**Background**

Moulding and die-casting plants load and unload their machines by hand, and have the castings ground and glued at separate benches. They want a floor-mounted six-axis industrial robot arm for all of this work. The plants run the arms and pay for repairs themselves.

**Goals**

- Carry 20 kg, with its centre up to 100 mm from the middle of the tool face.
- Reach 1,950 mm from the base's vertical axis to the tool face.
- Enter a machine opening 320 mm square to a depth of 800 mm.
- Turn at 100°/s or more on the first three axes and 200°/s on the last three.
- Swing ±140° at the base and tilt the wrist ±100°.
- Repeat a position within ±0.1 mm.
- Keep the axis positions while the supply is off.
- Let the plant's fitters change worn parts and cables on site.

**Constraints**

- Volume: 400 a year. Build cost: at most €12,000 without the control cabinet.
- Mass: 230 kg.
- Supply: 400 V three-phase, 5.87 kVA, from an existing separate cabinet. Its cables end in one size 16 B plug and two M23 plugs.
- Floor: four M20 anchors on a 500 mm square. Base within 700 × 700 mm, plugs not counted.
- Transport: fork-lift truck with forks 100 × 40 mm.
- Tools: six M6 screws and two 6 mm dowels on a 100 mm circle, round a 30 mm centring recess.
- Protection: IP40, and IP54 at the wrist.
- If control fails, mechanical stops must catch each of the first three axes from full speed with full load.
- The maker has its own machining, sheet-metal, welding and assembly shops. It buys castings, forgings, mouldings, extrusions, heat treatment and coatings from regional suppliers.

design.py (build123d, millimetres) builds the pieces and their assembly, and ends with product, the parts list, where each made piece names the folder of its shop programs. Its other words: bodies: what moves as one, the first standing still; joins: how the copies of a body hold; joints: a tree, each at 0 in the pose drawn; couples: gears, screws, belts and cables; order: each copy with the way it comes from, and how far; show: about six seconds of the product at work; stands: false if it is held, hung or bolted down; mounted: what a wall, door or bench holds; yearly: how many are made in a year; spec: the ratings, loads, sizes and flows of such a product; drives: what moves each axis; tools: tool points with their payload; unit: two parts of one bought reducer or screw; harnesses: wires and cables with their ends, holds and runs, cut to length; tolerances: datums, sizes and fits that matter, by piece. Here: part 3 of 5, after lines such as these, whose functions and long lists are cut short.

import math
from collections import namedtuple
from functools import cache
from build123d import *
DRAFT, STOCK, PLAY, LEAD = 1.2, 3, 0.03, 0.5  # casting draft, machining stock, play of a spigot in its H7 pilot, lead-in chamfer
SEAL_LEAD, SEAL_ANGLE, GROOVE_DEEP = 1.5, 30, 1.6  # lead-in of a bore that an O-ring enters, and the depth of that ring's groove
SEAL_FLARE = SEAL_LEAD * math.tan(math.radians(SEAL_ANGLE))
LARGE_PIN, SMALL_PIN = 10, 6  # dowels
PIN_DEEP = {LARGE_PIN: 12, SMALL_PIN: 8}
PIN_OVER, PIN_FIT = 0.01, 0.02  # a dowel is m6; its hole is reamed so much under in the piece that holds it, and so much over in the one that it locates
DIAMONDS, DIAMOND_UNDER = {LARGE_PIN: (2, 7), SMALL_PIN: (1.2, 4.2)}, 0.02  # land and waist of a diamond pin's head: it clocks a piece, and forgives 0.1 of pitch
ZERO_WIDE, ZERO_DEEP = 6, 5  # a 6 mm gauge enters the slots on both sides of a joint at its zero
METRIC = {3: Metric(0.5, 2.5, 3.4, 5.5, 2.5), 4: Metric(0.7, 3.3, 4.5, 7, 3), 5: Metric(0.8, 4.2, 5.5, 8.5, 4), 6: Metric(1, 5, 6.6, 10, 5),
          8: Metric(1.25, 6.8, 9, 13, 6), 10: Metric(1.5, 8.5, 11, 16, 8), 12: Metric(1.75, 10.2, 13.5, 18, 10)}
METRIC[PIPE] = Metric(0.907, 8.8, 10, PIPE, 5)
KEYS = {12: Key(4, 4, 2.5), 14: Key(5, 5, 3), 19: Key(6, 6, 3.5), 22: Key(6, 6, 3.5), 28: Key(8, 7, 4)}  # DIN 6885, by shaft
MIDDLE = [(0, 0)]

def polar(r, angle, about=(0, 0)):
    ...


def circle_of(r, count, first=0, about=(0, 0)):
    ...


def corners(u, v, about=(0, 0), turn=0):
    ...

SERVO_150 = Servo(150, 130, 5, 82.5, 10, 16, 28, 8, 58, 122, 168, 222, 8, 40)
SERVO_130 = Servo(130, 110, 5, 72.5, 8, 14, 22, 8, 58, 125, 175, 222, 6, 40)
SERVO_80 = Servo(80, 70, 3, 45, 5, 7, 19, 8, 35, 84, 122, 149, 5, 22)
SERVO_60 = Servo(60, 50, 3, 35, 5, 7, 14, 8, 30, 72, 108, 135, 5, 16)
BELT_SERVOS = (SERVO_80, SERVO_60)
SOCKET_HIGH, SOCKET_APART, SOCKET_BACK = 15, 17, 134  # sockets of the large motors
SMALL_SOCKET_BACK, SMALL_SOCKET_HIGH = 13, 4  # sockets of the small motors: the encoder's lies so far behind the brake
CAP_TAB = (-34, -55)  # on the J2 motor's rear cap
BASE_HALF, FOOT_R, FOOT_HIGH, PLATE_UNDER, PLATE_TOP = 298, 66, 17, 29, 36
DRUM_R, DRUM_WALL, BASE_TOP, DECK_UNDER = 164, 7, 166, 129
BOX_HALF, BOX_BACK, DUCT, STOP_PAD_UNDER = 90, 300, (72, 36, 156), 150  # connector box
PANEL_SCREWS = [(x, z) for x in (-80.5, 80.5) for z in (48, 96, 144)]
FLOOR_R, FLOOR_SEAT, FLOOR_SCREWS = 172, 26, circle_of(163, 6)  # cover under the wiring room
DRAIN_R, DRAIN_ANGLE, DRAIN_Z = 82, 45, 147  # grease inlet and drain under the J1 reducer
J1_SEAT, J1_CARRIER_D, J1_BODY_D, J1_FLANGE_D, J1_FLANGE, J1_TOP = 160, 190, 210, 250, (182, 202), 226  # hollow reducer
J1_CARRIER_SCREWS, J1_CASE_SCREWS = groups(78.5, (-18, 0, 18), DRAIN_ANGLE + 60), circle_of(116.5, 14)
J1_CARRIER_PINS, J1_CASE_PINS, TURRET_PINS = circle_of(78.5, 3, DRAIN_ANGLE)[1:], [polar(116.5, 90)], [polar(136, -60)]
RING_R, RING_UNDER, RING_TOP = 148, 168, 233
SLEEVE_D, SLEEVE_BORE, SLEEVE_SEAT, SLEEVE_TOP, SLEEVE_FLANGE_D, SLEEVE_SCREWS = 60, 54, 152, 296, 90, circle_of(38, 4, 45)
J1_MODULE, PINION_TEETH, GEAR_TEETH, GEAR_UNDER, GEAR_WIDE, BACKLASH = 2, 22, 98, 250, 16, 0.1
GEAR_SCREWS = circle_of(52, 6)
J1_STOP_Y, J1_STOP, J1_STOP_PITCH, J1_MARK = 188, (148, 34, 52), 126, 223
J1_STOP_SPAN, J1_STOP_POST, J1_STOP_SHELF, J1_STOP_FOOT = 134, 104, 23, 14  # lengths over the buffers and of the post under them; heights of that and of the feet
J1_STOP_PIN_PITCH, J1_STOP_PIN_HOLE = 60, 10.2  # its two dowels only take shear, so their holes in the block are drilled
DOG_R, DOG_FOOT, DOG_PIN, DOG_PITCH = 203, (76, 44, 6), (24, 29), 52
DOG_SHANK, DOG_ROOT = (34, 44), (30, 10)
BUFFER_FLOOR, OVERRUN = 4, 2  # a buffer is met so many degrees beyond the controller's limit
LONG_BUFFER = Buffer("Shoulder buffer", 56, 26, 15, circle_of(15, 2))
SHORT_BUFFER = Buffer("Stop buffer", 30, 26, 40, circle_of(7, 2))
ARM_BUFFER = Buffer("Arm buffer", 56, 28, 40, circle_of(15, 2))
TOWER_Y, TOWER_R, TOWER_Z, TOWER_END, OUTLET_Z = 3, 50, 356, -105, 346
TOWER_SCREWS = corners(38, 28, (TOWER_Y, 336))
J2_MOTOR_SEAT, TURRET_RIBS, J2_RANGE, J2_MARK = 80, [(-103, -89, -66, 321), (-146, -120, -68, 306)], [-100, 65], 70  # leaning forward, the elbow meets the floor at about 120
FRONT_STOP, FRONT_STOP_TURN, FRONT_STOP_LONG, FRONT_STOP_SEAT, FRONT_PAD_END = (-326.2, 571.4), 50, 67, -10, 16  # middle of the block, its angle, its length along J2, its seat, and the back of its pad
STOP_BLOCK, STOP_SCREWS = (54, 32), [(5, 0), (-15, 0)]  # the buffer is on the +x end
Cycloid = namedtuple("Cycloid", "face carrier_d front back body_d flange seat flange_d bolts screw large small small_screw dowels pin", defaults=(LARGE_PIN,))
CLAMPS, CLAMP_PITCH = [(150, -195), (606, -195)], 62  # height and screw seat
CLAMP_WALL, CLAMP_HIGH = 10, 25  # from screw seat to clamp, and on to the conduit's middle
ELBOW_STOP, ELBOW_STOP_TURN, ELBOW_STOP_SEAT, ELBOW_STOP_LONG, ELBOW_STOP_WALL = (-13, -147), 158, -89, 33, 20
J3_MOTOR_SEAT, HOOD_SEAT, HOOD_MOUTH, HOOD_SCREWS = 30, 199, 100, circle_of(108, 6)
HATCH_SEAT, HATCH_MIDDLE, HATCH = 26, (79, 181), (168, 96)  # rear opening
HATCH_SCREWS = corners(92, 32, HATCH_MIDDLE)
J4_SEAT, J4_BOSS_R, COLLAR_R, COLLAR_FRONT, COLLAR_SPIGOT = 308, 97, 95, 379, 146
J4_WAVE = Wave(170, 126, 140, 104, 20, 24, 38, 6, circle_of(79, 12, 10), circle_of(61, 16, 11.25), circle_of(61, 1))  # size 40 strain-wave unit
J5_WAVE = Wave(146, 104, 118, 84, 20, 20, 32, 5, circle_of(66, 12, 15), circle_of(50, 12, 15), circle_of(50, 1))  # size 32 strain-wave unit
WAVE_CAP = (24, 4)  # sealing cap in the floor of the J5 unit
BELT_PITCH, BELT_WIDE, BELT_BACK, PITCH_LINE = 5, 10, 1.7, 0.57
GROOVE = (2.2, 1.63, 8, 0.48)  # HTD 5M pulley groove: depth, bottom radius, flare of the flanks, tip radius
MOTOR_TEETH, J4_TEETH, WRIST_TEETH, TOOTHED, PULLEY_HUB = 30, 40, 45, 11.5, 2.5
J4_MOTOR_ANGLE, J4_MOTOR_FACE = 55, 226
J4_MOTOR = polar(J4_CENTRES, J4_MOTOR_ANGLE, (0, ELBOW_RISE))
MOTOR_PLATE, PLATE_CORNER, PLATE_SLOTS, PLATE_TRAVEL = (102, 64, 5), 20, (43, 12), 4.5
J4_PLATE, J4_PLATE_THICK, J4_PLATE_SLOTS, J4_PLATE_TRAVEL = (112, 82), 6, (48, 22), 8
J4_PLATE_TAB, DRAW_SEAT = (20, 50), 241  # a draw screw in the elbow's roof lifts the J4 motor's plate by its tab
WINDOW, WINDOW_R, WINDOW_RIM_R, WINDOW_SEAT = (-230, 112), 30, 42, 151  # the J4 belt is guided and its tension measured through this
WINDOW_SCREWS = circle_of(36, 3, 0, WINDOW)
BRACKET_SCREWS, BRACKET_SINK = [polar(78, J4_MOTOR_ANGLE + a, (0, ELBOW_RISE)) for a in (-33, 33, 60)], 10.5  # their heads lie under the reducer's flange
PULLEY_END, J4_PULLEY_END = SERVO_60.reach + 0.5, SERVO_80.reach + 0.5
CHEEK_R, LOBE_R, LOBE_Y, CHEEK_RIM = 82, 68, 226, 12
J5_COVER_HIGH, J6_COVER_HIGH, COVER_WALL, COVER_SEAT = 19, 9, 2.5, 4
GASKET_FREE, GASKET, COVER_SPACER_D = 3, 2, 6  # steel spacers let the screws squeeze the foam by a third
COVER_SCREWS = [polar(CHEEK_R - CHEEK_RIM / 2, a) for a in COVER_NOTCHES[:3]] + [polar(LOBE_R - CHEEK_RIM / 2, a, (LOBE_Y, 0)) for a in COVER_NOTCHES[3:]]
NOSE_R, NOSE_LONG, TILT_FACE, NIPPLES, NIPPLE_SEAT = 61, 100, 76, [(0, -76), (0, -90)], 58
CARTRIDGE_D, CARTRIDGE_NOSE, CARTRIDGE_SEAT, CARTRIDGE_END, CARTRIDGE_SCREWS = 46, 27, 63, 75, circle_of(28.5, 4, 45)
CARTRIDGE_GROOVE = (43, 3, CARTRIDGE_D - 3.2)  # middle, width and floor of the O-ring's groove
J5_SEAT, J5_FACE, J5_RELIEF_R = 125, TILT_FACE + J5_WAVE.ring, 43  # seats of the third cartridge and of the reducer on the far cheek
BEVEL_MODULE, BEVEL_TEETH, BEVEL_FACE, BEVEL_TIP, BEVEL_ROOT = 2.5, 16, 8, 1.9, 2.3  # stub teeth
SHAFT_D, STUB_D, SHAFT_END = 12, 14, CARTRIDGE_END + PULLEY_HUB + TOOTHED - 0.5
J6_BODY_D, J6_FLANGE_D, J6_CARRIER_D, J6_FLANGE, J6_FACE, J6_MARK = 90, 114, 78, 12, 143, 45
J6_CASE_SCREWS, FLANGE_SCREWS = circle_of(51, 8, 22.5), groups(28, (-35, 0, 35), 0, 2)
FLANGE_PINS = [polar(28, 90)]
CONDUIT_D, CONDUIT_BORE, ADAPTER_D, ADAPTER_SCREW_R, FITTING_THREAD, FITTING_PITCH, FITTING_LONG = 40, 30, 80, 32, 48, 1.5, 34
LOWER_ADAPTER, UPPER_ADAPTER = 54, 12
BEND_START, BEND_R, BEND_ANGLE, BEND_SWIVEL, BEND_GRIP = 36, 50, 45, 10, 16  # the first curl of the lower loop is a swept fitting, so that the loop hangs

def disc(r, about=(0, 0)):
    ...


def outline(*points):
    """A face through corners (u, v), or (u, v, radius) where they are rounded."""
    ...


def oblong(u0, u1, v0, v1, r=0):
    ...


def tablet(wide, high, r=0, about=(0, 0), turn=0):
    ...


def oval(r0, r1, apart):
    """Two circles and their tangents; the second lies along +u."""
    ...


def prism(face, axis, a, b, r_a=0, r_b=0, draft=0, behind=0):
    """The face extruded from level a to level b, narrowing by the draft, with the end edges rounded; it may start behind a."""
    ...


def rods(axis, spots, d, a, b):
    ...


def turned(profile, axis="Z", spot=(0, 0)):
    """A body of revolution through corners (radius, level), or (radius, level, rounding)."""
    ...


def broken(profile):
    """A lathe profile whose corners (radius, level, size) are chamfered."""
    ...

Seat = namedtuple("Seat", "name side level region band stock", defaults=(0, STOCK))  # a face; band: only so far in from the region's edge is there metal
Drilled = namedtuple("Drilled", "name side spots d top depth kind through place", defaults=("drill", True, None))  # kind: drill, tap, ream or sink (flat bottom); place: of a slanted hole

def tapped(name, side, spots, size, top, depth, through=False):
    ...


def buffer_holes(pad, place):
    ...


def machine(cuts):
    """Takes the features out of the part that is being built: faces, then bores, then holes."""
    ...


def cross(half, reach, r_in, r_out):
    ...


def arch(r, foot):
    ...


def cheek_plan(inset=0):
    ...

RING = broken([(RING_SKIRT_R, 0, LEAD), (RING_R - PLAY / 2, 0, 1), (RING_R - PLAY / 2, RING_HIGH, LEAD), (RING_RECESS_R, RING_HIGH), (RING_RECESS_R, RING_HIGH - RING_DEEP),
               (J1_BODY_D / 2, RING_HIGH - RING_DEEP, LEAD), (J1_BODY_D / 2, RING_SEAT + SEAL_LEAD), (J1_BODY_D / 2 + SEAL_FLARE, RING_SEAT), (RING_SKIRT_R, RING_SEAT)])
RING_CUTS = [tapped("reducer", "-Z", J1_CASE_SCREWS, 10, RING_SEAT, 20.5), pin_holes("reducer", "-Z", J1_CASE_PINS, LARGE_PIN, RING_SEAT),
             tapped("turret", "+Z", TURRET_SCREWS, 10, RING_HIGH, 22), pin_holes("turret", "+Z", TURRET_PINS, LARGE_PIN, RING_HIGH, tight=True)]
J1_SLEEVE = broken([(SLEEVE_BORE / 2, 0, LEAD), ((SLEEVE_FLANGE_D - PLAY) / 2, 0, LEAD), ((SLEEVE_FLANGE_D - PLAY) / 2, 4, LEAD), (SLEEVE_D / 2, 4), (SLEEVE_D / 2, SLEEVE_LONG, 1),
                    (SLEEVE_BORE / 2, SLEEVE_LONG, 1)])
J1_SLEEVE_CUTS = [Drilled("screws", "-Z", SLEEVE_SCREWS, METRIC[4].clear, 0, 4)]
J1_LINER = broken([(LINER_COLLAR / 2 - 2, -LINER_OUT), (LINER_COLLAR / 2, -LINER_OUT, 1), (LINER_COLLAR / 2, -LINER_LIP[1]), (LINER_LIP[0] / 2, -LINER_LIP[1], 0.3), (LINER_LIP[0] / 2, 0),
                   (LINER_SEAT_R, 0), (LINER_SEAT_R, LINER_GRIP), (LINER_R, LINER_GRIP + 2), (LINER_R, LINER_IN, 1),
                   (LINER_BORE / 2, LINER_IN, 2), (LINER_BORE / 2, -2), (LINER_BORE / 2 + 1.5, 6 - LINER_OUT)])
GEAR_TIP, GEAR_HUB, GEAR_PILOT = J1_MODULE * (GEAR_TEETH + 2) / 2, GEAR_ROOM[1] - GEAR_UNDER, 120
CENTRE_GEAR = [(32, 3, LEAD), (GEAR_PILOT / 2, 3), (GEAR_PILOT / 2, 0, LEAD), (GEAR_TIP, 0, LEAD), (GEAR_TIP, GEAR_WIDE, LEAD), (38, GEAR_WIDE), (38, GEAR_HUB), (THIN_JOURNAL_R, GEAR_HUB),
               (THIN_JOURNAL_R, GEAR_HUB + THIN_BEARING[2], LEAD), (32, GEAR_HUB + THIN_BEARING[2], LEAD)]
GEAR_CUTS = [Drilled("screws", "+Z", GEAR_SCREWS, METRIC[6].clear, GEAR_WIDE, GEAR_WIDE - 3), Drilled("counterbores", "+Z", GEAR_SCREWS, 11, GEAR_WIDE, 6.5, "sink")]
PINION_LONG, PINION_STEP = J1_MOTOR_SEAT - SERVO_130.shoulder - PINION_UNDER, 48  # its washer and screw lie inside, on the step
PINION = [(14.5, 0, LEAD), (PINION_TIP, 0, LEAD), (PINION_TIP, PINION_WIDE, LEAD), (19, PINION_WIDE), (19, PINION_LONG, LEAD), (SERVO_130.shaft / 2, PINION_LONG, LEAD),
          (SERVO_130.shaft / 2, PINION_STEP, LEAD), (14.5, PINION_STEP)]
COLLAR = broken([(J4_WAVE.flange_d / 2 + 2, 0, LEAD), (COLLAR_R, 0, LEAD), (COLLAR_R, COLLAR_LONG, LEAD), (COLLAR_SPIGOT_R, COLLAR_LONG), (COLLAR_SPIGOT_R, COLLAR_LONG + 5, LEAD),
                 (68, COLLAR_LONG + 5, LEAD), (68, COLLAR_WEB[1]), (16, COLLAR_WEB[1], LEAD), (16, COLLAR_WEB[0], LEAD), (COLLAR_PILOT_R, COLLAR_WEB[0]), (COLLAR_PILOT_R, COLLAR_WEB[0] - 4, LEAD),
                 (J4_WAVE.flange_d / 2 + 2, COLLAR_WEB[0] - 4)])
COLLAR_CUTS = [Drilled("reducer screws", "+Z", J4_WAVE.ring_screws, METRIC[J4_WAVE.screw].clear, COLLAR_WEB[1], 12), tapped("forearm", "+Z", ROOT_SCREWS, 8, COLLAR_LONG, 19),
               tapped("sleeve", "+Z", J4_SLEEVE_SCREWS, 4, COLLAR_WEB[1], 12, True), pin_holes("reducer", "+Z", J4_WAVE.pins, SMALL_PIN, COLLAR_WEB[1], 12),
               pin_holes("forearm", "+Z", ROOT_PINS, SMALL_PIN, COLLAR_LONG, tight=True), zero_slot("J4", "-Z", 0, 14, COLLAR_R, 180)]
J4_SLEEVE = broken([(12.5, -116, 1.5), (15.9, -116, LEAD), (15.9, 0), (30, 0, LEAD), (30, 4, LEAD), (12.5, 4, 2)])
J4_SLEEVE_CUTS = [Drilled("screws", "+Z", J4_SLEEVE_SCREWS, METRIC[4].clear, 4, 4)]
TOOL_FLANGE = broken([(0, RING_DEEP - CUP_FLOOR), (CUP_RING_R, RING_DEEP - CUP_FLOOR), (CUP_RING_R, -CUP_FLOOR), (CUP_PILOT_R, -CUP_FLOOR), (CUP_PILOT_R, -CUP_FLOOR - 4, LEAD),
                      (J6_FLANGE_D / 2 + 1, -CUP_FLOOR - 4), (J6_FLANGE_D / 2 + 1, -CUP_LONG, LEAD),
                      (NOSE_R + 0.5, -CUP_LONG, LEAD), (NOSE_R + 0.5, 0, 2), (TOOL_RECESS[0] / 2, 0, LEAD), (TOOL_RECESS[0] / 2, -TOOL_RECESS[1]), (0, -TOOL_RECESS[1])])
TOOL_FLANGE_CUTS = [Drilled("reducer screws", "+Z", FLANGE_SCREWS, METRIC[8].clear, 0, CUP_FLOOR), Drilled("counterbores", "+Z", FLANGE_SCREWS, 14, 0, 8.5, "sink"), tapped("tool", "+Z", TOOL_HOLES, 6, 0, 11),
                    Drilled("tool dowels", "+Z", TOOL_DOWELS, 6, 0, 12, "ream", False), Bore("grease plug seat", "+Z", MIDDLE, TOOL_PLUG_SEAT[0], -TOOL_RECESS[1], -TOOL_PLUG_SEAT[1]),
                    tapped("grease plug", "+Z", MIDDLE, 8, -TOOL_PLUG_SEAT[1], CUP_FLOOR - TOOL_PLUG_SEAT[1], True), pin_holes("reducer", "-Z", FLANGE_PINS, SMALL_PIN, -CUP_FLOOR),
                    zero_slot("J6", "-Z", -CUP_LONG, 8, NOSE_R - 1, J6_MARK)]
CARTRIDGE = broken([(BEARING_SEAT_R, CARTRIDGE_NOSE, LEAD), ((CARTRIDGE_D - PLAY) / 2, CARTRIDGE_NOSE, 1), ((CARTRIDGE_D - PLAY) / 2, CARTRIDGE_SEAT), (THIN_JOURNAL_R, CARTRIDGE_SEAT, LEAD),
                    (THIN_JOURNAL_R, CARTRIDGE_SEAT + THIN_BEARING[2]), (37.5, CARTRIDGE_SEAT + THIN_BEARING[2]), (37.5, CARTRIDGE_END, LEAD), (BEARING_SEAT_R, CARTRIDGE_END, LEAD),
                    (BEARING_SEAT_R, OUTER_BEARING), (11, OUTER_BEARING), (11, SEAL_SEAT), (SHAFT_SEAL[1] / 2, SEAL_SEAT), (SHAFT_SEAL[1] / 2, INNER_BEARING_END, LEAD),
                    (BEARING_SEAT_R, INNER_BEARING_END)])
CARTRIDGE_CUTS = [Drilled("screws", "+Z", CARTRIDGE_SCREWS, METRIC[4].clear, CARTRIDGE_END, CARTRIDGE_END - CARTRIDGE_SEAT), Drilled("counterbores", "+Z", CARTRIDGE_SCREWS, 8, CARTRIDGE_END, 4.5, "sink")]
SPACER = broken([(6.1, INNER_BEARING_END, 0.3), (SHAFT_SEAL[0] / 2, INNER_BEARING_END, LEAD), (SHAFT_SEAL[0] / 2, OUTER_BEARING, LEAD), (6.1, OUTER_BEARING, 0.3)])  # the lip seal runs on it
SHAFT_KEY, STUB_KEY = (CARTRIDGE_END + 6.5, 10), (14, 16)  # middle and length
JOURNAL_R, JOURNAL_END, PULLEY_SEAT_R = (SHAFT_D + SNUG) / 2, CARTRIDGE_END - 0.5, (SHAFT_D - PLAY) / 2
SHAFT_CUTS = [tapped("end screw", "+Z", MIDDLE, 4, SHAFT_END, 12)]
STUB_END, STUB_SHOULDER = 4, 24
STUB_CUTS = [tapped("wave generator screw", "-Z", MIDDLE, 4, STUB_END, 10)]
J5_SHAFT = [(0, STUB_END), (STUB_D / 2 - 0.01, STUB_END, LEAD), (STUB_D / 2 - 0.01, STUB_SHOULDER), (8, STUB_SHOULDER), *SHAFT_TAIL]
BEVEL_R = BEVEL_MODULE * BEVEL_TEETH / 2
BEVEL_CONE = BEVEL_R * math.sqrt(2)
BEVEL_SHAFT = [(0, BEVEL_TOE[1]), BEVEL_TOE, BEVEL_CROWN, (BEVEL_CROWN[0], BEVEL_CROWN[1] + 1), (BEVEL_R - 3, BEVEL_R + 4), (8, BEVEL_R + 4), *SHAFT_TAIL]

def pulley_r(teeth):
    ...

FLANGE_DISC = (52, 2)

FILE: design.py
def motor_pulley_profile(m, end):
    bore, rim, r = m.shaft / 2, end - TOOTHED, pulley_r(MOTOR_TEETH)
    return broken([(bore, m.shoulder, 0.3), (bore + 6, m.shoulder, LEAD), (bore + 6, rim - 2), (FLANGE_DISC[0] / 2, rim - 2, 0.3), (FLANGE_DISC[0] / 2, rim, LEAD), (r, rim), (r, end, 0.3), (bore, end, 0.3)])


MOTOR_PULLEY, J4_MOTOR_PULLEY = motor_pulley_profile(SERVO_60, PULLEY_END), motor_pulley_profile(SERVO_80, J4_PULLEY_END)
J4_BELT_BACK = J4_MOTOR_FACE + J4_PULLEY_END - TOOTHED
WRIST_PULLEY = broken([(SHAFT_D / 2, 0, 0.3), (8.5, 0, 0.3), (8.5, PULLEY_HUB), (pulley_r(WRIST_TEETH), PULLEY_HUB, 0.3), (pulley_r(WRIST_TEETH), PULLEY_HUB + TOOTHED, 0.3),
                       (SHAFT_D / 2, PULLEY_HUB + TOOTHED, 0.3)])
HOLLOW_SHAFT_D, J4_PULLEY_LONG, SET_SCREW_AT, SHAFT_FLAT = 45, 24, 6, 21.5
J4_PULLEY = broken([(HOLLOW_SHAFT_D / 2, 0, LEAD), (28.5, 0, LEAD), (28.5, J4_PULLEY_LONG - TOOTHED), (pulley_r(J4_TEETH), J4_PULLEY_LONG - TOOTHED, 0.3), (pulley_r(J4_TEETH), J4_PULLEY_LONG, 0.3),
                    (HOLLOW_SHAFT_D / 2, J4_PULLEY_LONG, LEAD)])
J4_PULLEY_CUTS = [tapped("set screw", side, [(0, SET_SCREW_AT)], 5, 28.5, 7, True) for side in ("+X", "+Y")]

DOG_SHANK_R = (DOG_SHANK[0] - PLAY) / 2
J1_DOG = broken([(0, -DOG_SHANK[1]), (DOG_SHANK_R, -DOG_SHANK[1], 1), (DOG_SHANK_R, 0), (DOG_ROOT[0] / 2, 0), (DOG_ROOT[0] / 2, DOG_ROOT[1] / 2),
                 (DOG_PIN[0] / 2, DOG_ROOT[1]), (DOG_PIN[0] / 2, DOG_PIN[1], LEAD), (0, DOG_PIN[1])])


def adapter_profile(long, thread_r=FITTING_THREAD / 2):
    relief = [(thread_r, long - UPPER_ADAPTER), (FITTING_THREAD / 2 + 1, long - UPPER_ADAPTER), (FITTING_THREAD / 2 + 1, 0, 1)] if long > UPPER_ADAPTER else [(thread_r, 0)]
    return broken([relief[-1], (ADAPTER_D / 2, 0, LEAD), (ADAPTER_D / 2, long, 1.5), (thread_r, long, FITTING_THREAD / 2 + 0.2 - thread_r), *relief[:-1]])


def adapter_cuts(long):
    spots = circle_of(ADAPTER_SCREW_R, 4)
    return [Drilled("screws", "+Z", spots, METRIC[5].clear, long, long), Drilled("counterbores", "+Z", spots, 9.5, long, 5, "sink")]


def lathe_part(profile, cuts=()):
    with BuildPart() as part:
        with BuildSketch(Plane.XZ):
            add(outline(*profile))
        revolve(axis=Axis.Z)
        machine(cuts)
    return part.part


def flank(module, teeth, r, backlash):
    """Half the angle of an involute tooth at radius r, in degrees."""
    pitch = module * teeth / 2
    press = math.acos(min(1, pitch * math.cos(math.radians(20)) / r))
    return math.degrees((math.pi * module / 2 - backlash) / (2 * pitch) + math.tan(math.radians(20)) - math.radians(20) - math.tan(press) + press)


def spur_outline(module, teeth):
    """A tooth points along +x; the tips stand just proud of the blank."""
    root, edges = module * (teeth / 2 - 1.25), []
    radii = [root + module * 2.3 * k / 5 for k in range(6)]
    for k in range(teeth):
        a = 360 * k / teeth
        up, down = ([polar(r, a + s * flank(module, teeth, r, BACKLASH)) for r in radii] for s in (-1, 1))
        edges += [Edge.make_spline([Vector(p) for p in up]), Edge.make_line(up[-1], down[-1]), Edge.make_spline([Vector(p) for p in down[::-1]]),
                  Edge.make_line(down[0], polar(root, a + 360 / teeth - flank(module, teeth, root, BACKLASH)))]
    return Face(Wire(edges))


def keyway_top(shaft):
    return shaft / 2 + KEYS[shaft].high - KEYS[shaft].sunk + 0.3


def hub_keyway(shaft, a, b):
    return prism(oblong(0, keyway_top(shaft), -KEYS[shaft].wide / 2, KEYS[shaft].wide / 2), "Z", a, b)


def key_body(shaft, middle, long, spare=0):
    """A key on the +x side of a shaft along z; with spare, its seat."""
    key = KEYS[shaft]
    return prism(tablet(key.wide, long, key.wide / 2, (0, middle)), "X", shaft / 2 - key.sunk, shaft / 2 - key.sunk + key.high + spare)


def groove_flank(teeth, offset=0):
    """One side of a belt groove along +x, or the path at an offset from it: the centres of its bottom and tip arcs, both ends of its flank, and its end on the rim."""
    rim, (deep, bottom_r, flare, tip_r) = pulley_r(teeth), GROOVE
    bottom, along, across = Vector(rim - deep + bottom_r, 0), Vector(polar(1, flare)), Vector(polar(1, flare + 90))
    foot = bottom + across * (bottom_r + tip_r)
    tip = foot + along * (math.sqrt((rim - tip_r) ** 2 - foot.dot(across) ** 2) - foot.dot(along))
    return bottom, tip, bottom + across * (bottom_r - offset), tip - across * (tip_r + offset), tip.normalized() * (rim + offset)


def grooves(teeth, a, b):
    _, _, low, high, end = groove_flank(teeth)
    with BuildSketch(mode=Mode.PRIVATE) as gap:
        with BuildLine():
            RadiusArc((pulley_r(teeth) - GROOVE[0], 0), low, GROOVE[1])
            Line(low, high)
            RadiusArc(high, end, -GROOVE[3])
            Polyline(end, end + (1, 0), (end.X + 1, 0))
            mirror(about=Plane.XZ)
        make_face()
    groove = prism(gap.face(), "Z", a, b)
    return [groove.rotate(Axis.Z, 360 * k / teeth) for k in range(teeth)]


def bevel_gap():
    """One flank of a tooth gap on the back cone, from root to tip, as points in space; the gap lies along +x."""
    virtual, points = BEVEL_TEETH * math.sqrt(2), []
    for k in range(7):
        r = BEVEL_CONE - BEVEL_ROOT + (BEVEL_ROOT + BEVEL_TIP + 0.6) * k / 6
        along, across = polar(r, 180 / virtual - flank(BEVEL_MODULE, virtual, r, BACKLASH))
        x, z = polar(along - BEVEL_CONE, -45, (BEVEL_R, BEVEL_R))
        points.append(Vector(x, across, z))
    return points


def make_j1_ring():
    return lathe_part(RING, RING_CUTS)


def make_j1_dog():
    return lathe_part(J1_DOG)


def make_j1_sleeve():
    return lathe_part(J1_SLEEVE, J1_SLEEVE_CUTS)


def make_j1_liner():
    return lathe_part(J1_LINER)


def make_centre_gear():
    with BuildPart() as gear:
        add(lathe_part(broken(CENTRE_GEAR), GEAR_CUTS))
        add(prism(spur_outline(J1_MODULE, GEAR_TEETH), "Z", -1, 40), mode=Mode.INTERSECT)
    return gear.part

def make_pinion():
    with BuildPart() as pinion:
        add(lathe_part(broken(PINION)))
        add(prism(spur_outline(J1_MODULE, PINION_TEETH), "Z", -1, PINION_LONG + 1), mode=Mode.INTERSECT)
        add(hub_keyway(SERVO_130.shaft, 0, PINION_LONG), mode=Mode.SUBTRACT)
    return pinion.part


def make_j4_collar():
    return lathe_part(COLLAR, COLLAR_CUTS)


def make_j4_sleeve():
    return lathe_part(J4_SLEEVE, J4_SLEEVE_CUTS)


def make_tool_flange():
    return lathe_part(TOOL_FLANGE, TOOL_FLANGE_CUTS)


def make_bearing_cartridge():
    middle, wide, floor = CARTRIDGE_GROOVE
    with BuildPart() as housing:
        add(lathe_part(CARTRIDGE, CARTRIDGE_CUTS))
        add(tube(floor, CARTRIDGE_D, middle - wide / 2, middle + wide / 2), mode=Mode.SUBTRACT)
    return housing.part


def make_bearing_spacer():
    return lathe_part(SPACER)


def pulley_seat():
    """What is ground off behind the journal, so that bearings and pulley slide on; and the key seat."""
    return [tube(2 * PULLEY_SEAT_R, 2 * SHAFT_D, JOURNAL_END, SHAFT_END), key_body(SHAFT_D, *SHAFT_KEY)]


def make_j5_shaft():
    with BuildPart() as shaft:
        add(lathe_part(broken(J5_SHAFT), SHAFT_CUTS + STUB_CUTS))
        add([*pulley_seat(), key_body(STUB_D, *STUB_KEY)], mode=Mode.SUBTRACT)
    return shaft.part


def make_bevel_shaft():
    right = bevel_gap()
    left = [Vector(p.X, -p.Y, p.Z) for p in right]
    sections = [Wire([Edge.make_spline([p * s for p in right]), Edge.make_line(right[-1] * s, left[-1] * s), Edge.make_spline([p * s for p in left[::-1]]), Edge.make_line(left[0] * s, right[0] * s)])
                for s in (0.55, 1.15)]
    with BuildPart() as shaft:
        add(lathe_part(broken(BEVEL_SHAFT), SHAFT_CUTS))
        add(pulley_seat(), mode=Mode.SUBTRACT)
        with PolarLocations(0, BEVEL_TEETH):
            add(Solid.make_loft(sections, ruled=True), mode=Mode.SUBTRACT)
    return shaft.part


def motor_pulley(m, profile, end):
    with BuildPart() as pulley:
        add(lathe_part(profile))
        add([*grooves(MOTOR_TEETH, end - TOOTHED, end), hub_keyway(m.shaft, 0, end)], mode=Mode.SUBTRACT)
    return pulley.part


def make_motor_pulley():
    return motor_pulley(SERVO_60, MOTOR_PULLEY, PULLEY_END)


def make_j4_motor_pulley():
    return motor_pulley(SERVO_80, J4_MOTOR_PULLEY, J4_PULLEY_END)


def make_wrist_pulley():
    with BuildPart() as pulley:
        add(lathe_part(WRIST_PULLEY))
        add([*grooves(WRIST_TEETH, 0, PULLEY_HUB + TOOTHED), hub_keyway(SHAFT_D, 0, PULLEY_HUB + TOOTHED)], mode=Mode.SUBTRACT)
    return pulley.part


def make_j4_pulley():
    with BuildPart() as pulley:
        add(lathe_part(J4_PULLEY, J4_PULLEY_CUTS))
        add(grooves(J4_TEETH, 0, J4_PULLEY_LONG), mode=Mode.SUBTRACT)
    return pulley.part


def make_lower_conduit_adapter():
    return lathe_part(adapter_profile(LOWER_ADAPTER), adapter_cuts(LOWER_ADAPTER))


def make_upper_conduit_adapter():
    return lathe_part(adapter_profile(UPPER_ADAPTER), adapter_cuts(UPPER_ADAPTER))


# ================================================================ milled stops and their buffers
Block = namedtuple("Block", "size pad buffers cuts")
BLOCK_R, STOP_SINK = 3, 12


def heeled_block(high, pad, level, turn, *cuts):
    """A block on two sunk screws, with a buffer on one end; the other end bears on a shoulder of the casting."""
    place = Pos(STOP_BLOCK[0] / 2, 0, level) * Rot(0, 90, turn)
    return Block((*STOP_BLOCK, high), pad, [place], [Drilled("screws", "+Z", STOP_SCREWS, METRIC[10].clear, high, high),
                                                    Drilled("counterbores", "+Z", STOP_SCREWS, METRIC[10].head + 1, high, STOP_SINK, "sink"), buffer_holes(pad, place), *cuts])


POST_HALF = J1_STOP_SPAN / 2 - SHORT_BUFFER.thick
POST_ENDS = [Rot(0, 0, a) * Pos(POST_HALF, 0, J1_STOP[2] - SHORT_BUFFER.wide / 2) * Rot(0, 90, 90) for a in (0, 180)]
J1_BLOCK = Block(J1_STOP, SHORT_BUFFER, POST_ENDS, [
    *[Seat("shelf", "+Z", J1_STOP_SHELF, tablet(52, J1_STOP[1] + 19, 9.1, spot), 0, J1_STOP[2] - J1_STOP_SHELF) for spot in circle_of(POST_HALF + 26, 2)],
    *[Seat("foot", "+Z", J1_STOP_FOOT, tablet(26, J1_STOP[1] + 19, 9.1, spot), 0, J1_STOP_SHELF - J1_STOP_FOOT) for spot in circle_of(J1_STOP_POST / 2 + 13, 2)],
    Drilled("screws", "+Z", circle_of(J1_STOP_PITCH / 2, 2), METRIC[10].clear, J1_STOP_FOOT, J1_STOP_FOOT),
    Drilled("base dowels", "-Z", circle_of(J1_STOP_PIN_PITCH / 2, 2), J1_STOP_PIN_HOLE, 0, PIN_DEEP[LARGE_PIN] + 1, "sink"),
    *[buffer_holes(SHORT_BUFFER, place) for place in POST_ENDS]])
J2_BLOCK = heeled_block(FRONT_STOP_LONG, LONG_BUFFER, FRONT_STOP_LONG - LONG_BUFFER.long / 2, 0)
J3_BLOCK = heeled_block(ELBOW_STOP_LONG, SHORT_BUFFER, ELBOW_STOP_LONG - SHORT_BUFFER.wide / 2, 90,
                        Seat("step that clears the elbow", "+Z", ELBOW_STOP_LONG - 5, tablet(STOP_BLOCK[0], STOP_BLOCK[1] + 19, 9.1, (-10, 0)), 0, 5))


def buffer_pad(pad):
    with BuildPart() as body:
        add(prism(tablet(pad.long, pad.wide, 3), "Z", 0, pad.thick, 0, 1.5, 1))
        add([prism(disc(4.2, spot), "Z", BUFFER_FLOOR, pad.thick + 1, draft=-1) for spot in pad.screws], mode=Mode.SUBTRACT)
        add(rods("Z", pad.screws, METRIC[4].clear, 0, BUFFER_FLOOR), mode=Mode.SUBTRACT)
    return body.part


def make_stop_buffer():
    return buffer_pad(SHORT_BUFFER)


def make_shoulder_buffer():
    return buffer_pad(LONG_BUFFER)


def make_arm_buffer():
    return buffer_pad(ARM_BUFFER)


def stop_block(block):
    with BuildPart() as part:
        with BuildSketch():
            RectangleRounded(*block.size[:2], BLOCK_R)
        extrude(amount=block.size[2])
        machine(block.cuts)
    return part.part


def make_j1_stop():
    return stop_block(J1_BLOCK)


def make_j2_stop():
    return stop_block(J2_BLOCK)


def make_j3_stop():
    return stop_block(J3_BLOCK)


# ================================================================ flat pieces
Flat = namedtuple("Flat", "thick edge holes cuts", defaults=((),))
POWER_SOCKET, SIGNAL_SOCKET, J2_SOCKET, EARTH_POINT = (0, 57), (-35, 141), (35, 141), (64, 66)  # on the connector plate, seen from behind; fingers pass between the plugs
POWER_SOCKET_SCREWS, ROUND_SOCKET_SCREWS = corners(51.5, 16, POWER_SOCKET), corners(9.9, 9.9, SIGNAL_SOCKET) + corners(9.9, 9.9, J2_SOCKET)  # size 16 B bulkhead housing; M23 square flanges
BOARD, BOARD_AT, BOARD_HOLES, STANDOFF = (134, 54, 1.6), (0, 103), corners(63, 23), 10
CELL_HOLDERS, HOLDER_PEGS = [(-55.5, 14), (3.5, 14)], [(2.75, 6), (49.25, -6)]


def clearances(size, spots):
    return [disc(METRIC[size].clear / 2, spot) for spot in spots]


def motor_plate(m, thick, edge, pitches, travel, slot_turn, *cuts):
    slots = [tablet(METRIC[4].clear + travel, METRIC[4].clear, METRIC[4].clear / 2, spot, slot_turn) for spot in corners(*pitches)]
    return Flat(thick, edge, [disc(m.pilot / 2 + 0.15), *slots], [tapped("motor", "+Z", circle_of(m.bolt_r, 4, 45), m.screw, thick, thick, True), *cuts])


def motor_bracket():
    """Round the J4 motor's axis, seen from the front; the motor's pulley passes its window."""
    u, v, ears = J4_PLATE[0] / 2, J4_PLATE[1] / 2 - 2, [(x - J4_MOTOR[0], z - J4_MOTOR[1]) for x, z in BRACKET_SCREWS]
    low, (tip, level) = ears[0][1] - 9, ears[2]
    edge = outline((u, low, 10), (u, v, 10), (-u, v, 10), (tip - 10, level + 10, 8), (tip - 10, level - 12, 8), (-u + 10, low + 8, 10), (0, low, 10))
    return Flat(J4_PLATE_THICK, edge, [tablet(FLANGE_DISC[0] + 3, FLANGE_DISC[0] + 3 + J4_PLATE_TRAVEL / 2, 27)],
                [tapped("elbow", "+Z", ears, 6, J4_PLATE_THICK, J4_PLATE_THICK, True), tapped("motor plate", "+Z", corners(*J4_PLATE_SLOTS), 4, J4_PLATE_THICK, J4_PLATE_THICK, True)])


def tabbed_plate():
    u, v, (wide, top) = J4_PLATE[0] / 2, J4_PLATE[1] / 2, J4_PLATE_TAB
    half = [(u, -v, 10), (u, v, 10), (wide / 2, v, 4), (wide / 2, top, 4)]
    return outline(*half, *[(-x, y, r) for x, y, r in half[::-1]])


PANEL_THICK, PANEL_EDGE = 4, oblong(2 - BOX_HALF, BOX_HALF - 2, PLATE_UNDER + 2, BASE_TOP - 5, 5)
CONNECTOR_PLATE = Flat(PANEL_THICK, PANEL_EDGE, [tablet(86, 36, 2, POWER_SOCKET), disc(10.2, SIGNAL_SOCKET), disc(10.2, J2_SOCKET), *clearances(5, PANEL_SCREWS)], [
    tapped("power socket", "+Z", POWER_SOCKET_SCREWS, 4, PANEL_THICK, PANEL_THICK, True), tapped("round sockets", "+Z", ROUND_SOCKET_SCREWS, 3, PANEL_THICK, PANEL_THICK, True),
    Drilled("earth stud and standoffs", "+Z", [EARTH_POINT, *corners(*BOARD_HOLES[0], BOARD_AT)], 4.2, PANEL_THICK, PANEL_THICK)])
DOG_PLATE = Flat(DOG_FOOT[2], tablet(*DOG_FOOT[:2], BLOCK_R), [disc(DOG_ROOT[0] / 2 + 0.2), *clearances(8, circle_of(DOG_PITCH / 2, 2))])
GLAND_THREAD = 40
GLAND_WAYS = {"J1 motor": (9, (8, 0)), "J2 motor": (11, (-8, 0)), "J1 encoder": (5, (1, -10)), "J2 encoder": (5, (1, 10))}  # each cable's diameter and its place in the insert
TOWER_COVER = Flat(2, arch(TOWER_R - 3, SLEEVE_TOP + 4), [disc(GLAND_THREAD / 2 + 0.2, (TOWER_Y, OUTLET_Z)), *clearances(4, TOWER_SCREWS)])
ELBOW_HATCH = Flat(3, tablet(HATCH[0] + 34, HATCH[1] + 18, 19, HATCH_MIDDLE), clearances(4, HATCH_SCREWS))
WRIST_MOTOR_PLATE = motor_plate(SERVO_60, MOTOR_PLATE[2], tablet(*MOTOR_PLATE[:2], PLATE_CORNER), PLATE_SLOTS, PLATE_TRAVEL, 0)
J4_MOTOR_PLATE = motor_plate(SERVO_80, J4_PLATE_THICK, tabbed_plate(), J4_PLATE_SLOTS, J4_PLATE_TRAVEL, 90, tapped("draw screw", "+Y", [(0, J4_PLATE_THICK / 2)], 3, J4_PLATE_TAB[1], 10.5))
J4_MOTOR_BRACKET = motor_bracket()
BOTTOM_COVER = Flat(3, disc(FLOOR_R - 2), clearances(4, FLOOR_SCREWS))
BELT_WINDOW_COVER = Flat(2, disc(WINDOW_RIM_R, WINDOW), clearances(4, WINDOW_SCREWS))
PULLEY_FLANGE = Flat(FLANGE_DISC[1], disc(FLANGE_DISC[0] / 2), clearances(SERVO_60.end_screw, MIDDLE))
SHAFT_WASHER = Flat(2, disc(10), clearances(4, MIDDLE))
PINION_WASHER = Flat(4, disc(14), clearances(6, MIDDLE))
COVER_GASKET = Flat(GASKET_FREE, cheek_plan(-0.2), [cheek_plan(CHEEK_RIM + 0.2), *(disc(COVER_SPACER_D / 2, spot) for spot in COVER_SCREWS)])
ZERO_POINTER = Flat(2, outline((4, -10, 1), (4, 10, 1), (-8, 10, 2), (-18, ZERO_WIDE / 2, 0.5), (-18, -ZERO_WIDE / 2, 0.5), (-8, -10, 2)), clearances(3, circle_of(5, 2, 90)))


def flat_part(flat):
    with BuildPart() as part:
        with BuildSketch():
            add(flat.edge)
            for hole in flat.holes:
                add(hole, mode=Mode.SUBTRACT)
        extrude(amount=flat.thick, dir=(0, 0, 1))
        machine(flat.cuts)
    return part.part


def make_connector_plate():
    return flat_part(CONNECTOR_PLATE)


def make_dog_plate():
    return flat_part(DOG_PLATE)


def make_tower_cover():
    return flat_part(TOWER_COVER)


def make_elbow_hatch():
    return flat_part(ELBOW_HATCH)


def make_wrist_motor_plate():
    return flat_part(WRIST_MOTOR_PLATE)


def make_j4_motor_plate():
    return flat_part(J4_MOTOR_PLATE)


def make_j4_motor_bracket():
    return flat_part(J4_MOTOR_BRACKET)


def make_pulley_flange():
    return flat_part(PULLEY_FLANGE)


def make_shaft_washer():
    return flat_part(SHAFT_WASHER)


def make_pinion_washer():
    return flat_part(PINION_WASHER)


def make_cover_gasket():
    return flat_part(COVER_GASKET)


def make_bottom_cover():
    return flat_part(BOTTOM_COVER)


def make_belt_window_cover():
    return flat_part(BELT_WINDOW_COVER)


def make_zero_pointer():
    return flat_part(ZERO_POINTER)


def make_encoder_board():
    pegs = [disc(1.3, (x + u, y + v)) for x, y in CELL_HOLDERS for u, v in HOLDER_PEGS]
    return flat_part(Flat(BOARD[2], tablet(*BOARD[:2]), [disc(1.6, spot) for spot in BOARD_HOLES] + pegs))


# ================================================================ bought units; motors and reducers are envelopes of their size class, to be checked against the supplier's drawing
def tube(bore, outside, a, b):
    return turned([(bore / 2, a), (outside / 2, a), (outside / 2, b), (bore / 2, b)])


def servo_section(m):
    """The square frame with a channel at each corner for the screws."""
    half, channel = m.frame / 2, m.bolt_r / math.sqrt(2) - METRIC[m.screw].head / 2 - 1.5
    return cross(channel, half, METRIC[m.screw].head / 2, 1.5)


def make_servo_stator(m):
    """The flange face lies at z = 0 and the shaft points to +z; the sockets are on the +y side."""
    with BuildPart() as stator:
        add(prism(tablet(m.frame, m.frame, m.frame / 12), "Z", 0, -m.flange))
        add(prism(servo_section(m), "Z", -m.flange, -m.stator))
        add(prism(disc((m.pilot - PLAY) / 2), "Z", 0, m.spigot, 0, LEAD))
        with PolarLocations(0, 4):
            add(prism(oblong(-0.2 * m.frame, 0.2 * m.frame, 4 - m.stator, -m.flange - 4, 2), "X", m.frame / 2 - 2, m.frame), mode=Mode.SUBTRACT)
        add(rods("Z", MIDDLE, m.frame / 2 + 1, 8 - m.stator, -m.flange - 8) + rods("Z", MIDDLE, m.shaft + 3.06, -m.stator, m.spigot), mode=Mode.SUBTRACT)
        add(rods("Z", circle_of(m.bolt_r, 4, 45), METRIC[m.screw].clear, -m.flange, 0), mode=Mode.SUBTRACT)
    return stator.part


def servo_sockets(m):
    """Mouth, way out and size of the power socket and of the encoder socket."""
    if m in BELT_SERVOS:
        return [(Vector(8, m.frame / 2 + SMALL_SOCKET_HIGH, -back), Vector(1, 0, 0), 15) for back in ((m.stator + m.brake) / 2, m.brake + SMALL_SOCKET_BACK)]
    return [(Vector(s * SOCKET_APART, m.frame / 2 + SOCKET_HIGH, -SOCKET_BACK), Vector(0, 0, 1), d) for s, d in ((-1, 23), (1, 17))]


def socket_body(m, mouth, out, d):
    if m in BELT_SERVOS:
        return prism(oblong(mouth.X - 18, mouth.X, mouth.Z - d / 2, mouth.Z + d / 2, 1), "Y", m.frame / 2 - 6, mouth.Y + SMALL_SOCKET_HIGH)
    foot = mouth - out * 20
    return Solid.make_cylinder(d / 2, 20, Plane(foot, z_dir=out)).fuse(prism(tablet(d + 2, d + 2, 4, (foot.X, foot.Z)), "Y", m.frame / 2 - 8, mouth.Y + d / 2 + 1, 0, 3))


def make_servo_brake(m):
    with BuildPart() as brake:
        add(prism(servo_section(m), "Z", -m.stator, -m.brake))
        add([socket_body(m, *socket) for socket in servo_sockets(m) if socket[0].Z > -m.brake])
        add(rods("Z", MIDDLE, 0.7 * m.frame, -m.stator - 10, -m.stator) + rods("Z", MIDDLE, m.shaft + 3.06, -m.brake, -m.stator), mode=Mode.SUBTRACT)
    return brake.part


def make_servo_encoder(m):
    wide, end = 0.93 * m.frame, 4 - m.length
    with BuildPart() as encoder:
        add(prism(tablet(wide, wide, 0.39 * m.frame), "Z", -m.brake, end, 0, m.frame / 25))
        add([prism(tablet(wide * 0.85 - abs(k) * m.frame / 14, m.frame / 36, 0, (0, k * m.frame / 16)), "Z", end + 3, -m.length).rotate(Axis.Z, 90) for k in range(-4, 5)])  # fins
        if m is SERVO_150:
            add(prism(tablet(16, 18, 2, CAP_TAB), "Z", end + 10, -m.length))
        for socket in servo_sockets(m):
            if socket[0].Z < -m.brake:
                add(socket_body(m, *socket))
        add(rods("Z", MIDDLE, 0.65 * m.frame, end + 5, -m.brake), mode=Mode.SUBTRACT)
    return encoder.part


def make_servo_rotor(m):
    """Shaft, magnet rotor, brake disc and code disc."""
    journal = m.shaft + 3
    with BuildPart() as rotor:
        add(turned(broken([(0, -m.brake - 10), (journal / 2, -m.brake - 10), (journal / 2, m.shoulder), (m.shaft / 2 - 0.01, m.shoulder), (m.shaft / 2 - 0.01, m.reach, LEAD), (0, m.reach)])))
        for d, a, b in ((m.frame / 2, 8.1 - m.stator, -m.flange - 8.1), (0.65 * m.frame, -m.stator - 7, -m.stator - 3), (0.5 * m.frame, -m.brake - 8, -m.brake - 6)):
            add(rods("Z", MIDDLE, d, a, b))
        add([key_body(m.shaft, servo_key(m), m.key), *rods("Z", MIDDLE, m.end_screw, m.reach - 3 * m.end_screw, m.reach)], mode=Mode.SUBTRACT)
    return rotor.part


def servo_key(m):
    return (m.shoulder + m.reach) / 2


def ring_groove(d, cord, level):
    """Corners of an O-ring groove in a spigot of diameter d, with the level rising."""
    r, floor = (d - PLAY) / 2, d / 2 - GROOVE_DEEP
    return [(r, level - 0.7 * cord), (floor, level - 0.7 * cord), (floor, level + 0.7 * cord), (r, level + 0.7 * cord)]


def race(r, level, deep=3):
    return [(r, level - deep), (r + deep, level), (r, level + deep)]


J6_GEAR = Cycloid(-J6_FACE, J6_CARRIER_D, 9 - J6_FACE, 7 - NOSE_LONG, J6_BODY_D, -NOSE_LONG - J6_FLANGE, -NOSE_LONG, J6_FLANGE_D, J6_CASE_SCREWS, 5, [], FLANGE_SCREWS, 8, FLANGE_PINS, SMALL_PIN)
InputGear = namedtuple("InputGear", "shaft start bottom sleeve_d stem_d tip screw long")
J2_INPUT = InputGear(28, J2_MOTOR_SEAT - 8, J2_MOTOR_SEAT - 59, 42, 24, -50, 8, 90)
J3_INPUT = InputGear(22, J3_MOTOR_SEAT - 8, J3_MOTOR_SEAT - 59, 34, 20, -64, 6, 50)
J6_INPUT = InputGear(12, -CARTRIDGE_END, -SHAFT_END - 0.5, 22, 14, -119, 4, 40)


def make_cycloid_case(g):
    """Along x, with the output toward -x; the two races are its main bearings."""
    body, bore = (g.body_d - PLAY) / 2, g.carrier_d / 2 + 0.03
    with BuildPart() as case:
        add(turned([(bore, g.front), (body, g.front), (body, g.flange), (g.flange_d / 2, g.flange), (g.flange_d / 2, g.seat), (body, g.seat), *ring_groove(g.body_d, 2, g.seat + 4), (body, g.back),
                    (bore, g.back), *race(bore, g.seat - 4)[::-1], *race(bore, g.front + 8)[::-1]], "X"))
        add(rods("X", g.bolts, METRIC[g.screw].clear, g.flange, g.seat), mode=Mode.SUBTRACT)
    return case.part


def make_cycloid_carrier(g, gear):
    """The carrier with its cranks, planet gears and cycloid discs, drawn as one body"""
    r, stem, sleeve, step = (g.carrier_d - PLAY) / 2, gear.stem_d / 2 + 0.5, gear.sleeve_d / 2 + 1, gear.bottom - 8
    with BuildPart() as carrier:
        add(turned([(stem, g.face), (r - 0.5, g.face), (r, g.face + 0.5), *race(r, g.front + 8), *race(r, g.seat - 4), (r, g.back), (sleeve, g.back),
                    (sleeve, step), (stem, step)], "X"))
        add(rods("X", g.large, 12, g.face, g.face + 25) + rods("X", g.small, g.small_screw, g.face, g.face + 20) + rods("X", g.dowels[:1], g.pin, g.face, g.face + PIN_DEEP[g.pin]), mode=Mode.SUBTRACT)
    return carrier.part


def make_input_gear(gear):
    """Along z from the shoulder of the shaft that it sits on."""
    deep, long = gear.start - gear.bottom, gear.start - gear.tip
    with BuildPart() as part:
        add(turned([(gear.shaft / 2 + 0.01, 0), (gear.shaft / 2 + 2.5, 0), (gear.sleeve_d / 2, 3), (gear.sleeve_d / 2, deep + 6), (gear.stem_d / 2 - 2, deep + 6), (gear.stem_d / 2 - 2, long - 14),
                    (gear.stem_d / 2, long - 12), (gear.stem_d / 2, long), (METRIC[gear.screw].clear / 2, long), (METRIC[gear.screw].clear / 2, deep), (gear.shaft / 2 + 0.01, deep)]))
        add(hub_keyway(gear.shaft, 0, deep), mode=Mode.SUBTRACT)
    return part.part


J1_INPUT_UNDER, J1_CARRIER_GRIP = 200, 52


def make_j1_reducer_case():
    body, bore, (low, high), under = (J1_BODY_D - PLAY) / 2, J1_CARRIER_D / 2 + 0.03, J1_FLANGE, RING_UNDER + 2
    with BuildPart() as case:
        add(turned([(bore, under), (body, under), (body, low), (J1_FLANGE_D / 2, low), (J1_FLANGE_D / 2, high), (body, high), *ring_groove(J1_BODY_D, 2, high + 6), (body, J1_TOP), (bore, J1_TOP),
                    *race(bore, J1_TOP - 8)[::-1], *race(bore, under + 10)[::-1]]))
        add(rods("Z", J1_CASE_SCREWS, METRIC[10].clear, low, high) + rods("Z", J1_CASE_PINS, LARGE_PIN, high - PIN_DEEP[LARGE_PIN], high), mode=Mode.SUBTRACT)
    return case.part


def make_j1_reducer_carrier():
    r = (J1_CARRIER_D - PLAY) / 2
    with BuildPart() as carrier:
        add(turned([(32, J1_SEAT), (r - 0.5, J1_SEAT), (r, J1_SEAT + 0.5), *ring_groove(J1_CARRIER_D, 2, J1_SEAT + 3), *race(r, RING_UNDER + 12), *race(r, J1_TOP - 8), (r, J1_TOP), (45.03, J1_TOP),
                    *race(45.03, J1_INPUT_UNDER + 6)[::-1], (45.03, J1_INPUT_UNDER - 1), (32, J1_INPUT_UNDER - 1)]))
        add(rods("Z", J1_CARRIER_SCREWS, METRIC[12].clear, J1_SEAT, J1_TOP) + rods("Z", J1_CARRIER_SCREWS, 20, J1_SEAT + J1_CARRIER_GRIP, J1_TOP), mode=Mode.SUBTRACT)
        add(rods("Z", J1_CARRIER_PINS, LARGE_PIN + PIN_FIT, J1_SEAT, J1_SEAT + PIN_DEEP[LARGE_PIN] + 1), mode=Mode.SUBTRACT)
        add(rods("Z", [polar(DRAIN_R, DRAIN_ANGLE)], 10, J1_SEAT, J1_TOP), mode=Mode.SUBTRACT)  # the grease's way past the cranks and discs
    return carrier.part


def make_j1_reducer_input():
    top, r = GEAR_UNDER + 3, (GEAR_PILOT - PLAY) / 2
    with BuildPart() as gear:
        add(turned([(32, J1_INPUT_UNDER), (45, J1_INPUT_UNDER), *race(45, J1_INPUT_UNDER + 6), (45, top - 14), (r, top - 14), (r, top - 0.6), (r - 0.6, top), (32, top)]))
        add(rods("Z", GEAR_SCREWS, 6, top - 14, top), mode=Mode.SUBTRACT)
    return gear.part


def make_flexspline(w, opening):
    """The flexspline with its flange and the outer ring of the crossed-roller bearing; z = 0 is its seat."""
    body, bore, cup = (w.body_d - PLAY) / 2, w.ring_d / 2 + 0.03, w.cup_d / 2
    with BuildPart() as case:
        add(turned([(opening / 2, -w.body), (body - 1, -w.body), (body, 1 - w.body), *ring_groove(w.body_d, 2, -5), (body, 0), (w.flange_d / 2, 0), (w.flange_d / 2, w.flange), (bore, w.flange),
                    *race(bore, 12)[::-1], (bore, 3), (cup, 3), (cup, 4 - w.body), (opening / 2, 4 - w.body)]))
        add(rods("Z", w.case_screws, METRIC[w.screw].clear, 0, w.flange), mode=Mode.SUBTRACT)
    return case.part


def make_circular_spline(w):
    r, cup = (w.ring_d - PLAY) / 2, w.cup_d / 2
    with BuildPart() as ring:
        add(turned([(cup, 4), (r, 4), *race(r, 12), (r, w.ring - 0.6), (r - 0.6, w.ring), (CARTRIDGE_D / 2 + SEAL_FLARE, w.ring), (CARTRIDGE_D / 2, w.ring - SEAL_LEAD), (CARTRIDGE_D / 2, 11), (cup, 11)]))
        add(rods("Z", w.ring_screws, w.screw, w.ring - 14, w.ring) + rods("Z", w.pins, SMALL_PIN, w.ring - PIN_DEEP[SMALL_PIN], w.ring), mode=Mode.SUBTRACT)
    return ring.part


J4_PULLEY_FRONT, J4_JOURNAL, GENERATOR_HUB = J4_BELT_BACK + J4_PULLEY_LONG, 50, (-12, J5_SEAT - CARTRIDGE_SEAT + STUB_SHOULDER - TILT_FACE)

def make_hollow_wave_generator():
    shoulder, r, cam, end = J4_PULLEY_FRONT - J4_SEAT, HOLLOW_SHAFT_D / 2 - 0.01, J4_WAVE.cup_d / 2 - 0.5, J4_WAVE.ring - 1
    with BuildPart() as wave:
        add(turned([(18, shoulder - J4_PULLEY_LONG), (r, shoulder - J4_PULLEY_LONG), (r, shoulder), (J4_JOURNAL / 2, shoulder), (J4_JOURNAL / 2, -12), (cam, -12), (cam, 10.9), (22.97, 10.9),
                    (22.97, end), (18, end)]))
        for a in (90, 180):
            add(prism(oblong(SHAFT_FLAT, 30, -10, 10), "Z", shoulder - SET_SCREW_AT - 4, shoulder - SET_SCREW_AT + 4).rotate(Axis.Z, a), mode=Mode.SUBTRACT)
    return wave.part


def make_keyed_wave_generator():
    with BuildPart() as wave:
        add(tube(STUB_D, J5_WAVE.cup_d - 1, *GENERATOR_HUB))
        add(hub_keyway(STUB_D, *GENERATOR_HUB), mode=Mode.SUBTRACT)
    return wave.part


def make_belt(teeth, centres):
    """The back of the belt, from the large pulley at the origin to the motor along +x; its teeth are left off"""
    large, small = pulley_r(teeth) + 0.02, pulley_r(MOTOR_TEETH) + 0.02
    return flat_part(Flat(BELT_WIDE, oval(large + BELT_BACK, small + BELT_BACK, centres), [oval(large, small, centres)]))


def make_bearing_ring(sizes, outer):
    """The balls are drawn as a ridge of the inner ring"""
    bore, outside, wide = sizes
    r = (bore + 0.3 * (outside - bore)) / 2 + 0.03 * outer
    seat = outside / 2 if outer else bore / 2
    return turned(broken([(seat, 0, 0.4), (r, 0), *race(r, wide / 2, 1.6), (r, wide), (seat, wide, 0.4)]))


def make_lip_seal(sizes):
    shaft, rim, wide = sizes[0] / 2, sizes[1] / 2, sizes[2]
    lip, case = shaft + 0.4 * (rim - shaft), rim - 0.3 * (rim - shaft)
    return turned([(shaft - 0.15, 2), (lip, 1), (lip, wide - 3), (case, wide - 3), (case, 0), (rim, 0), (rim, wide), (shaft + 1, wide), (shaft - 0.15, 3)])


def make_sealing_cap():
    r, wide = WAVE_CAP[0] / 2, WAVE_CAP[1]
    return turned(broken([(0, 0), (r, 0), (r, wide, LEAD), (r - 1.5, wide), (r - 1.5, 1.5), (0, 1.5)]))


def make_o_ring(bore):
    return Solid.make_torus(bore / 2 + 1, 1)


def make_spigot_ring(d):
    """As it lies stretched on the floor of its groove."""
    return make_o_ring(d - 2 * GROOVE_DEEP)


def make_key(shaft, long):
    return key_body(shaft, 0, long)


def make_dowel(d, long):
    r = (d + PIN_OVER) / 2
    return turned(broken([(0, 0), (r, 0, 1), (r, long, 1), (0, long)]))


def make_diamond_pin(d, long):
    """Its round shank is pressed in; the lands of its head lie on the y axis."""
    r, land, waist = (size / 2 for size in (d - DIAMOND_UNDER, *DIAMONDS[d]))
    tip = waist * math.sqrt(r ** 2 - land ** 2) / (waist - land)
    with BuildPart() as pin:
        add(make_dowel(d, long))
        with BuildSketch(Plane.XY.offset(PIN_DEEP[d])):
            Circle(d)
            add(outline((waist, 0), (0, tip), (-waist, 0), (0, -tip)) & disc(r), mode=Mode.SUBTRACT)
        extrude(amount=long, mode=Mode.SUBTRACT)
    return pin.part


def hexagon(across):
    return outline(*circle_of(across / math.sqrt(3), 6))


def make_cap_screw(d, long):
    with BuildPart() as screw:
        add(turned(broken([(0, -long), (d / 2, -long, min(0.12 * d, 0.6)), (d / 2, 0), (METRIC[d].head / 2, 0), (METRIC[d].head / 2, d, d / 10), (0, d)])))
        add(prism(hexagon(METRIC[d].key), "Z", 0.45 * d, d), mode=Mode.SUBTRACT)
    return screw.part


def make_button_screw(d, long):
    with BuildPart() as screw:
        add(turned([(0, -long), (0.38 * d, -long), (d / 2, 0.12 * d - long), (d / 2, 0), (0.95 * d, 0), (0.95 * d, 0.1 * d), (0.6 * d, 0.55 * d, 0.4 * d), (0, 0.55 * d)]))
        add(prism(hexagon(0.625 * d), "Z", 0.22 * d, d), mode=Mode.SUBTRACT)
    return screw.part


def make_set_screw(d, long):
    with BuildPart() as screw:
        add(turned(broken([(0, -long), (d / 2, -long, 0.6), (d / 2, 0), (0, 0)])))
        add(prism(hexagon(d / 2), "Z", -0.4 * long, 0), mode=Mode.SUBTRACT)
    return screw.part


def make_grease_plug():
    with BuildPart() as plug:
        add(turned(broken([(0, -8), (4, -8, 0.6), (4, 0), (7, 0), (7, 4, 0.6), (0, 4)])))
        add(prism(hexagon(5), "Z", 0, 4), mode=Mode.SUBTRACT)
    return plug.part


def make_washer(sizes):
    bore, outside, thick = sizes
    return tube(bore, outside, 0, thick)


def make_cover_spacer():
    return tube(4.3, COVER_SPACER_D, 0, GASKET + COVER_SEAT)


def make_lock_washer():
    return tube(4.3, 8, 0, 0.8)


def make_nut():
    return flat_part(Flat(3.2, hexagon(7), [disc(2)]))


def make_earth_stud():
    back = -CONNECTOR_PLATE.thick
    return turned([(0, back - 0.5), (3, back - 0.5), (3, back), (2.12, back), (2.12, 0), (2, 0), (2, 11), (0, 11)])


def make_standoff():
    return tube(3, 4.2, 0, STANDOFF)


def make_conduit_fitting():
    grip = CONDUIT_D / 2 + 0.3
    return turned([(CONDUIT_BORE / 2 + 3, -11), (FITTING_THREAD / 2, -11), (FITTING_THREAD / 2, 0), (27, 0), (27, 6, 1), (23, 6), (23, FITTING_LONG - 8), (24.5, FITTING_LONG - 8),
                   (24.5, FITTING_LONG, 1.5), (grip, FITTING_LONG, 1), (grip, 0), (CONDUIT_BORE / 2 + 1, 0), (CONDUIT_BORE / 2 + 1, -8)])


BEND_END = Pos(BEND_R, 0, BEND_START) * Rot(0, BEND_ANGLE, 0) * Pos(-BEND_R, 0, 0)


def make_swept_fitting():
    bore, outside = CONDUIT_BORE / 2 + 1, CONDUIT_D / 2 + 1
    with BuildPart() as fitting:
        add(turned([(bore + 2, -11), (FITTING_THREAD / 2, -11), (FITTING_THREAD / 2, 0), (27, 0), (27, 6, 1), (23, 6), (23, FITTING_LONG - 8), (24.5, FITTING_LONG - 8), (24.5, FITTING_LONG, 1.5),
                    (outside, FITTING_LONG), (outside, BEND_START), (bore, BEND_START), (bore, -8)]))
        with BuildSketch(Plane.XY.offset(BEND_START)):
            Circle(outside)
            Circle(bore, mode=Mode.SUBTRACT)
        revolve(axis=Axis((BEND_R, 0, BEND_START), (0, 1, 0)), revolution_arc=BEND_ANGLE)
        add(BEND_END * turned([(bore, 0), (outside, 0), (23, 3), (23, BEND_GRIP, 1), (CONDUIT_D / 2 + 0.3, BEND_GRIP, 1), (CONDUIT_D / 2 + 0.3, 3), (bore, 3)]))
    return fitting.part


def make_fitting_washer():
    return tube(FITTING_THREAD + 0.2, 57, 0, 1.5)


def make_conduit_clamp():
    """Its foot and its hinged cap are drawn shut, as one body"""
    with BuildPart() as clamp:
        add(prism(oblong(-38, 38, 0, 16, 2), "Y", -10, 10))
        add(prism(disc(CLAMP_HIGH - 0.5, (0, CLAMP_HIGH)), "Y", -10, 10))
        add(rods("Y", [(0, CLAMP_HIGH)], CONDUIT_D + 0.6, -10, 10) + rods("Z", circle_of(CLAMP_PITCH / 2, 2), 5, 0, 16), mode=Mode.SUBTRACT)
    return clamp.part


def make_gland():
    """Its halves close round cables that have their plugs on; they and the slit insert are drawn as one body"""
    r = GLAND_THREAD / 2
    with BuildPart() as gland:
        add(turned([(0, -11), (r, -11), (r, 0), (r + 1, 0), (r + 1, 28, 4), (0, 28)]))
        add([prism(hexagon(46), "Z", 0, 5), prism(hexagon(46), "Z", 10, 20)])
        add([rods("Z", [spot], d + 0.2, 0, 28)[0] for d, spot in GLAND_WAYS.values()] + rods("Z", MIDDLE, GLAND_THREAD - 6, -11, 14), mode=Mode.SUBTRACT)
    return gland.part


def make_gland_nut():
    return flat_part(Flat(5, hexagon(46), [disc(GLAND_THREAD / 2)]))
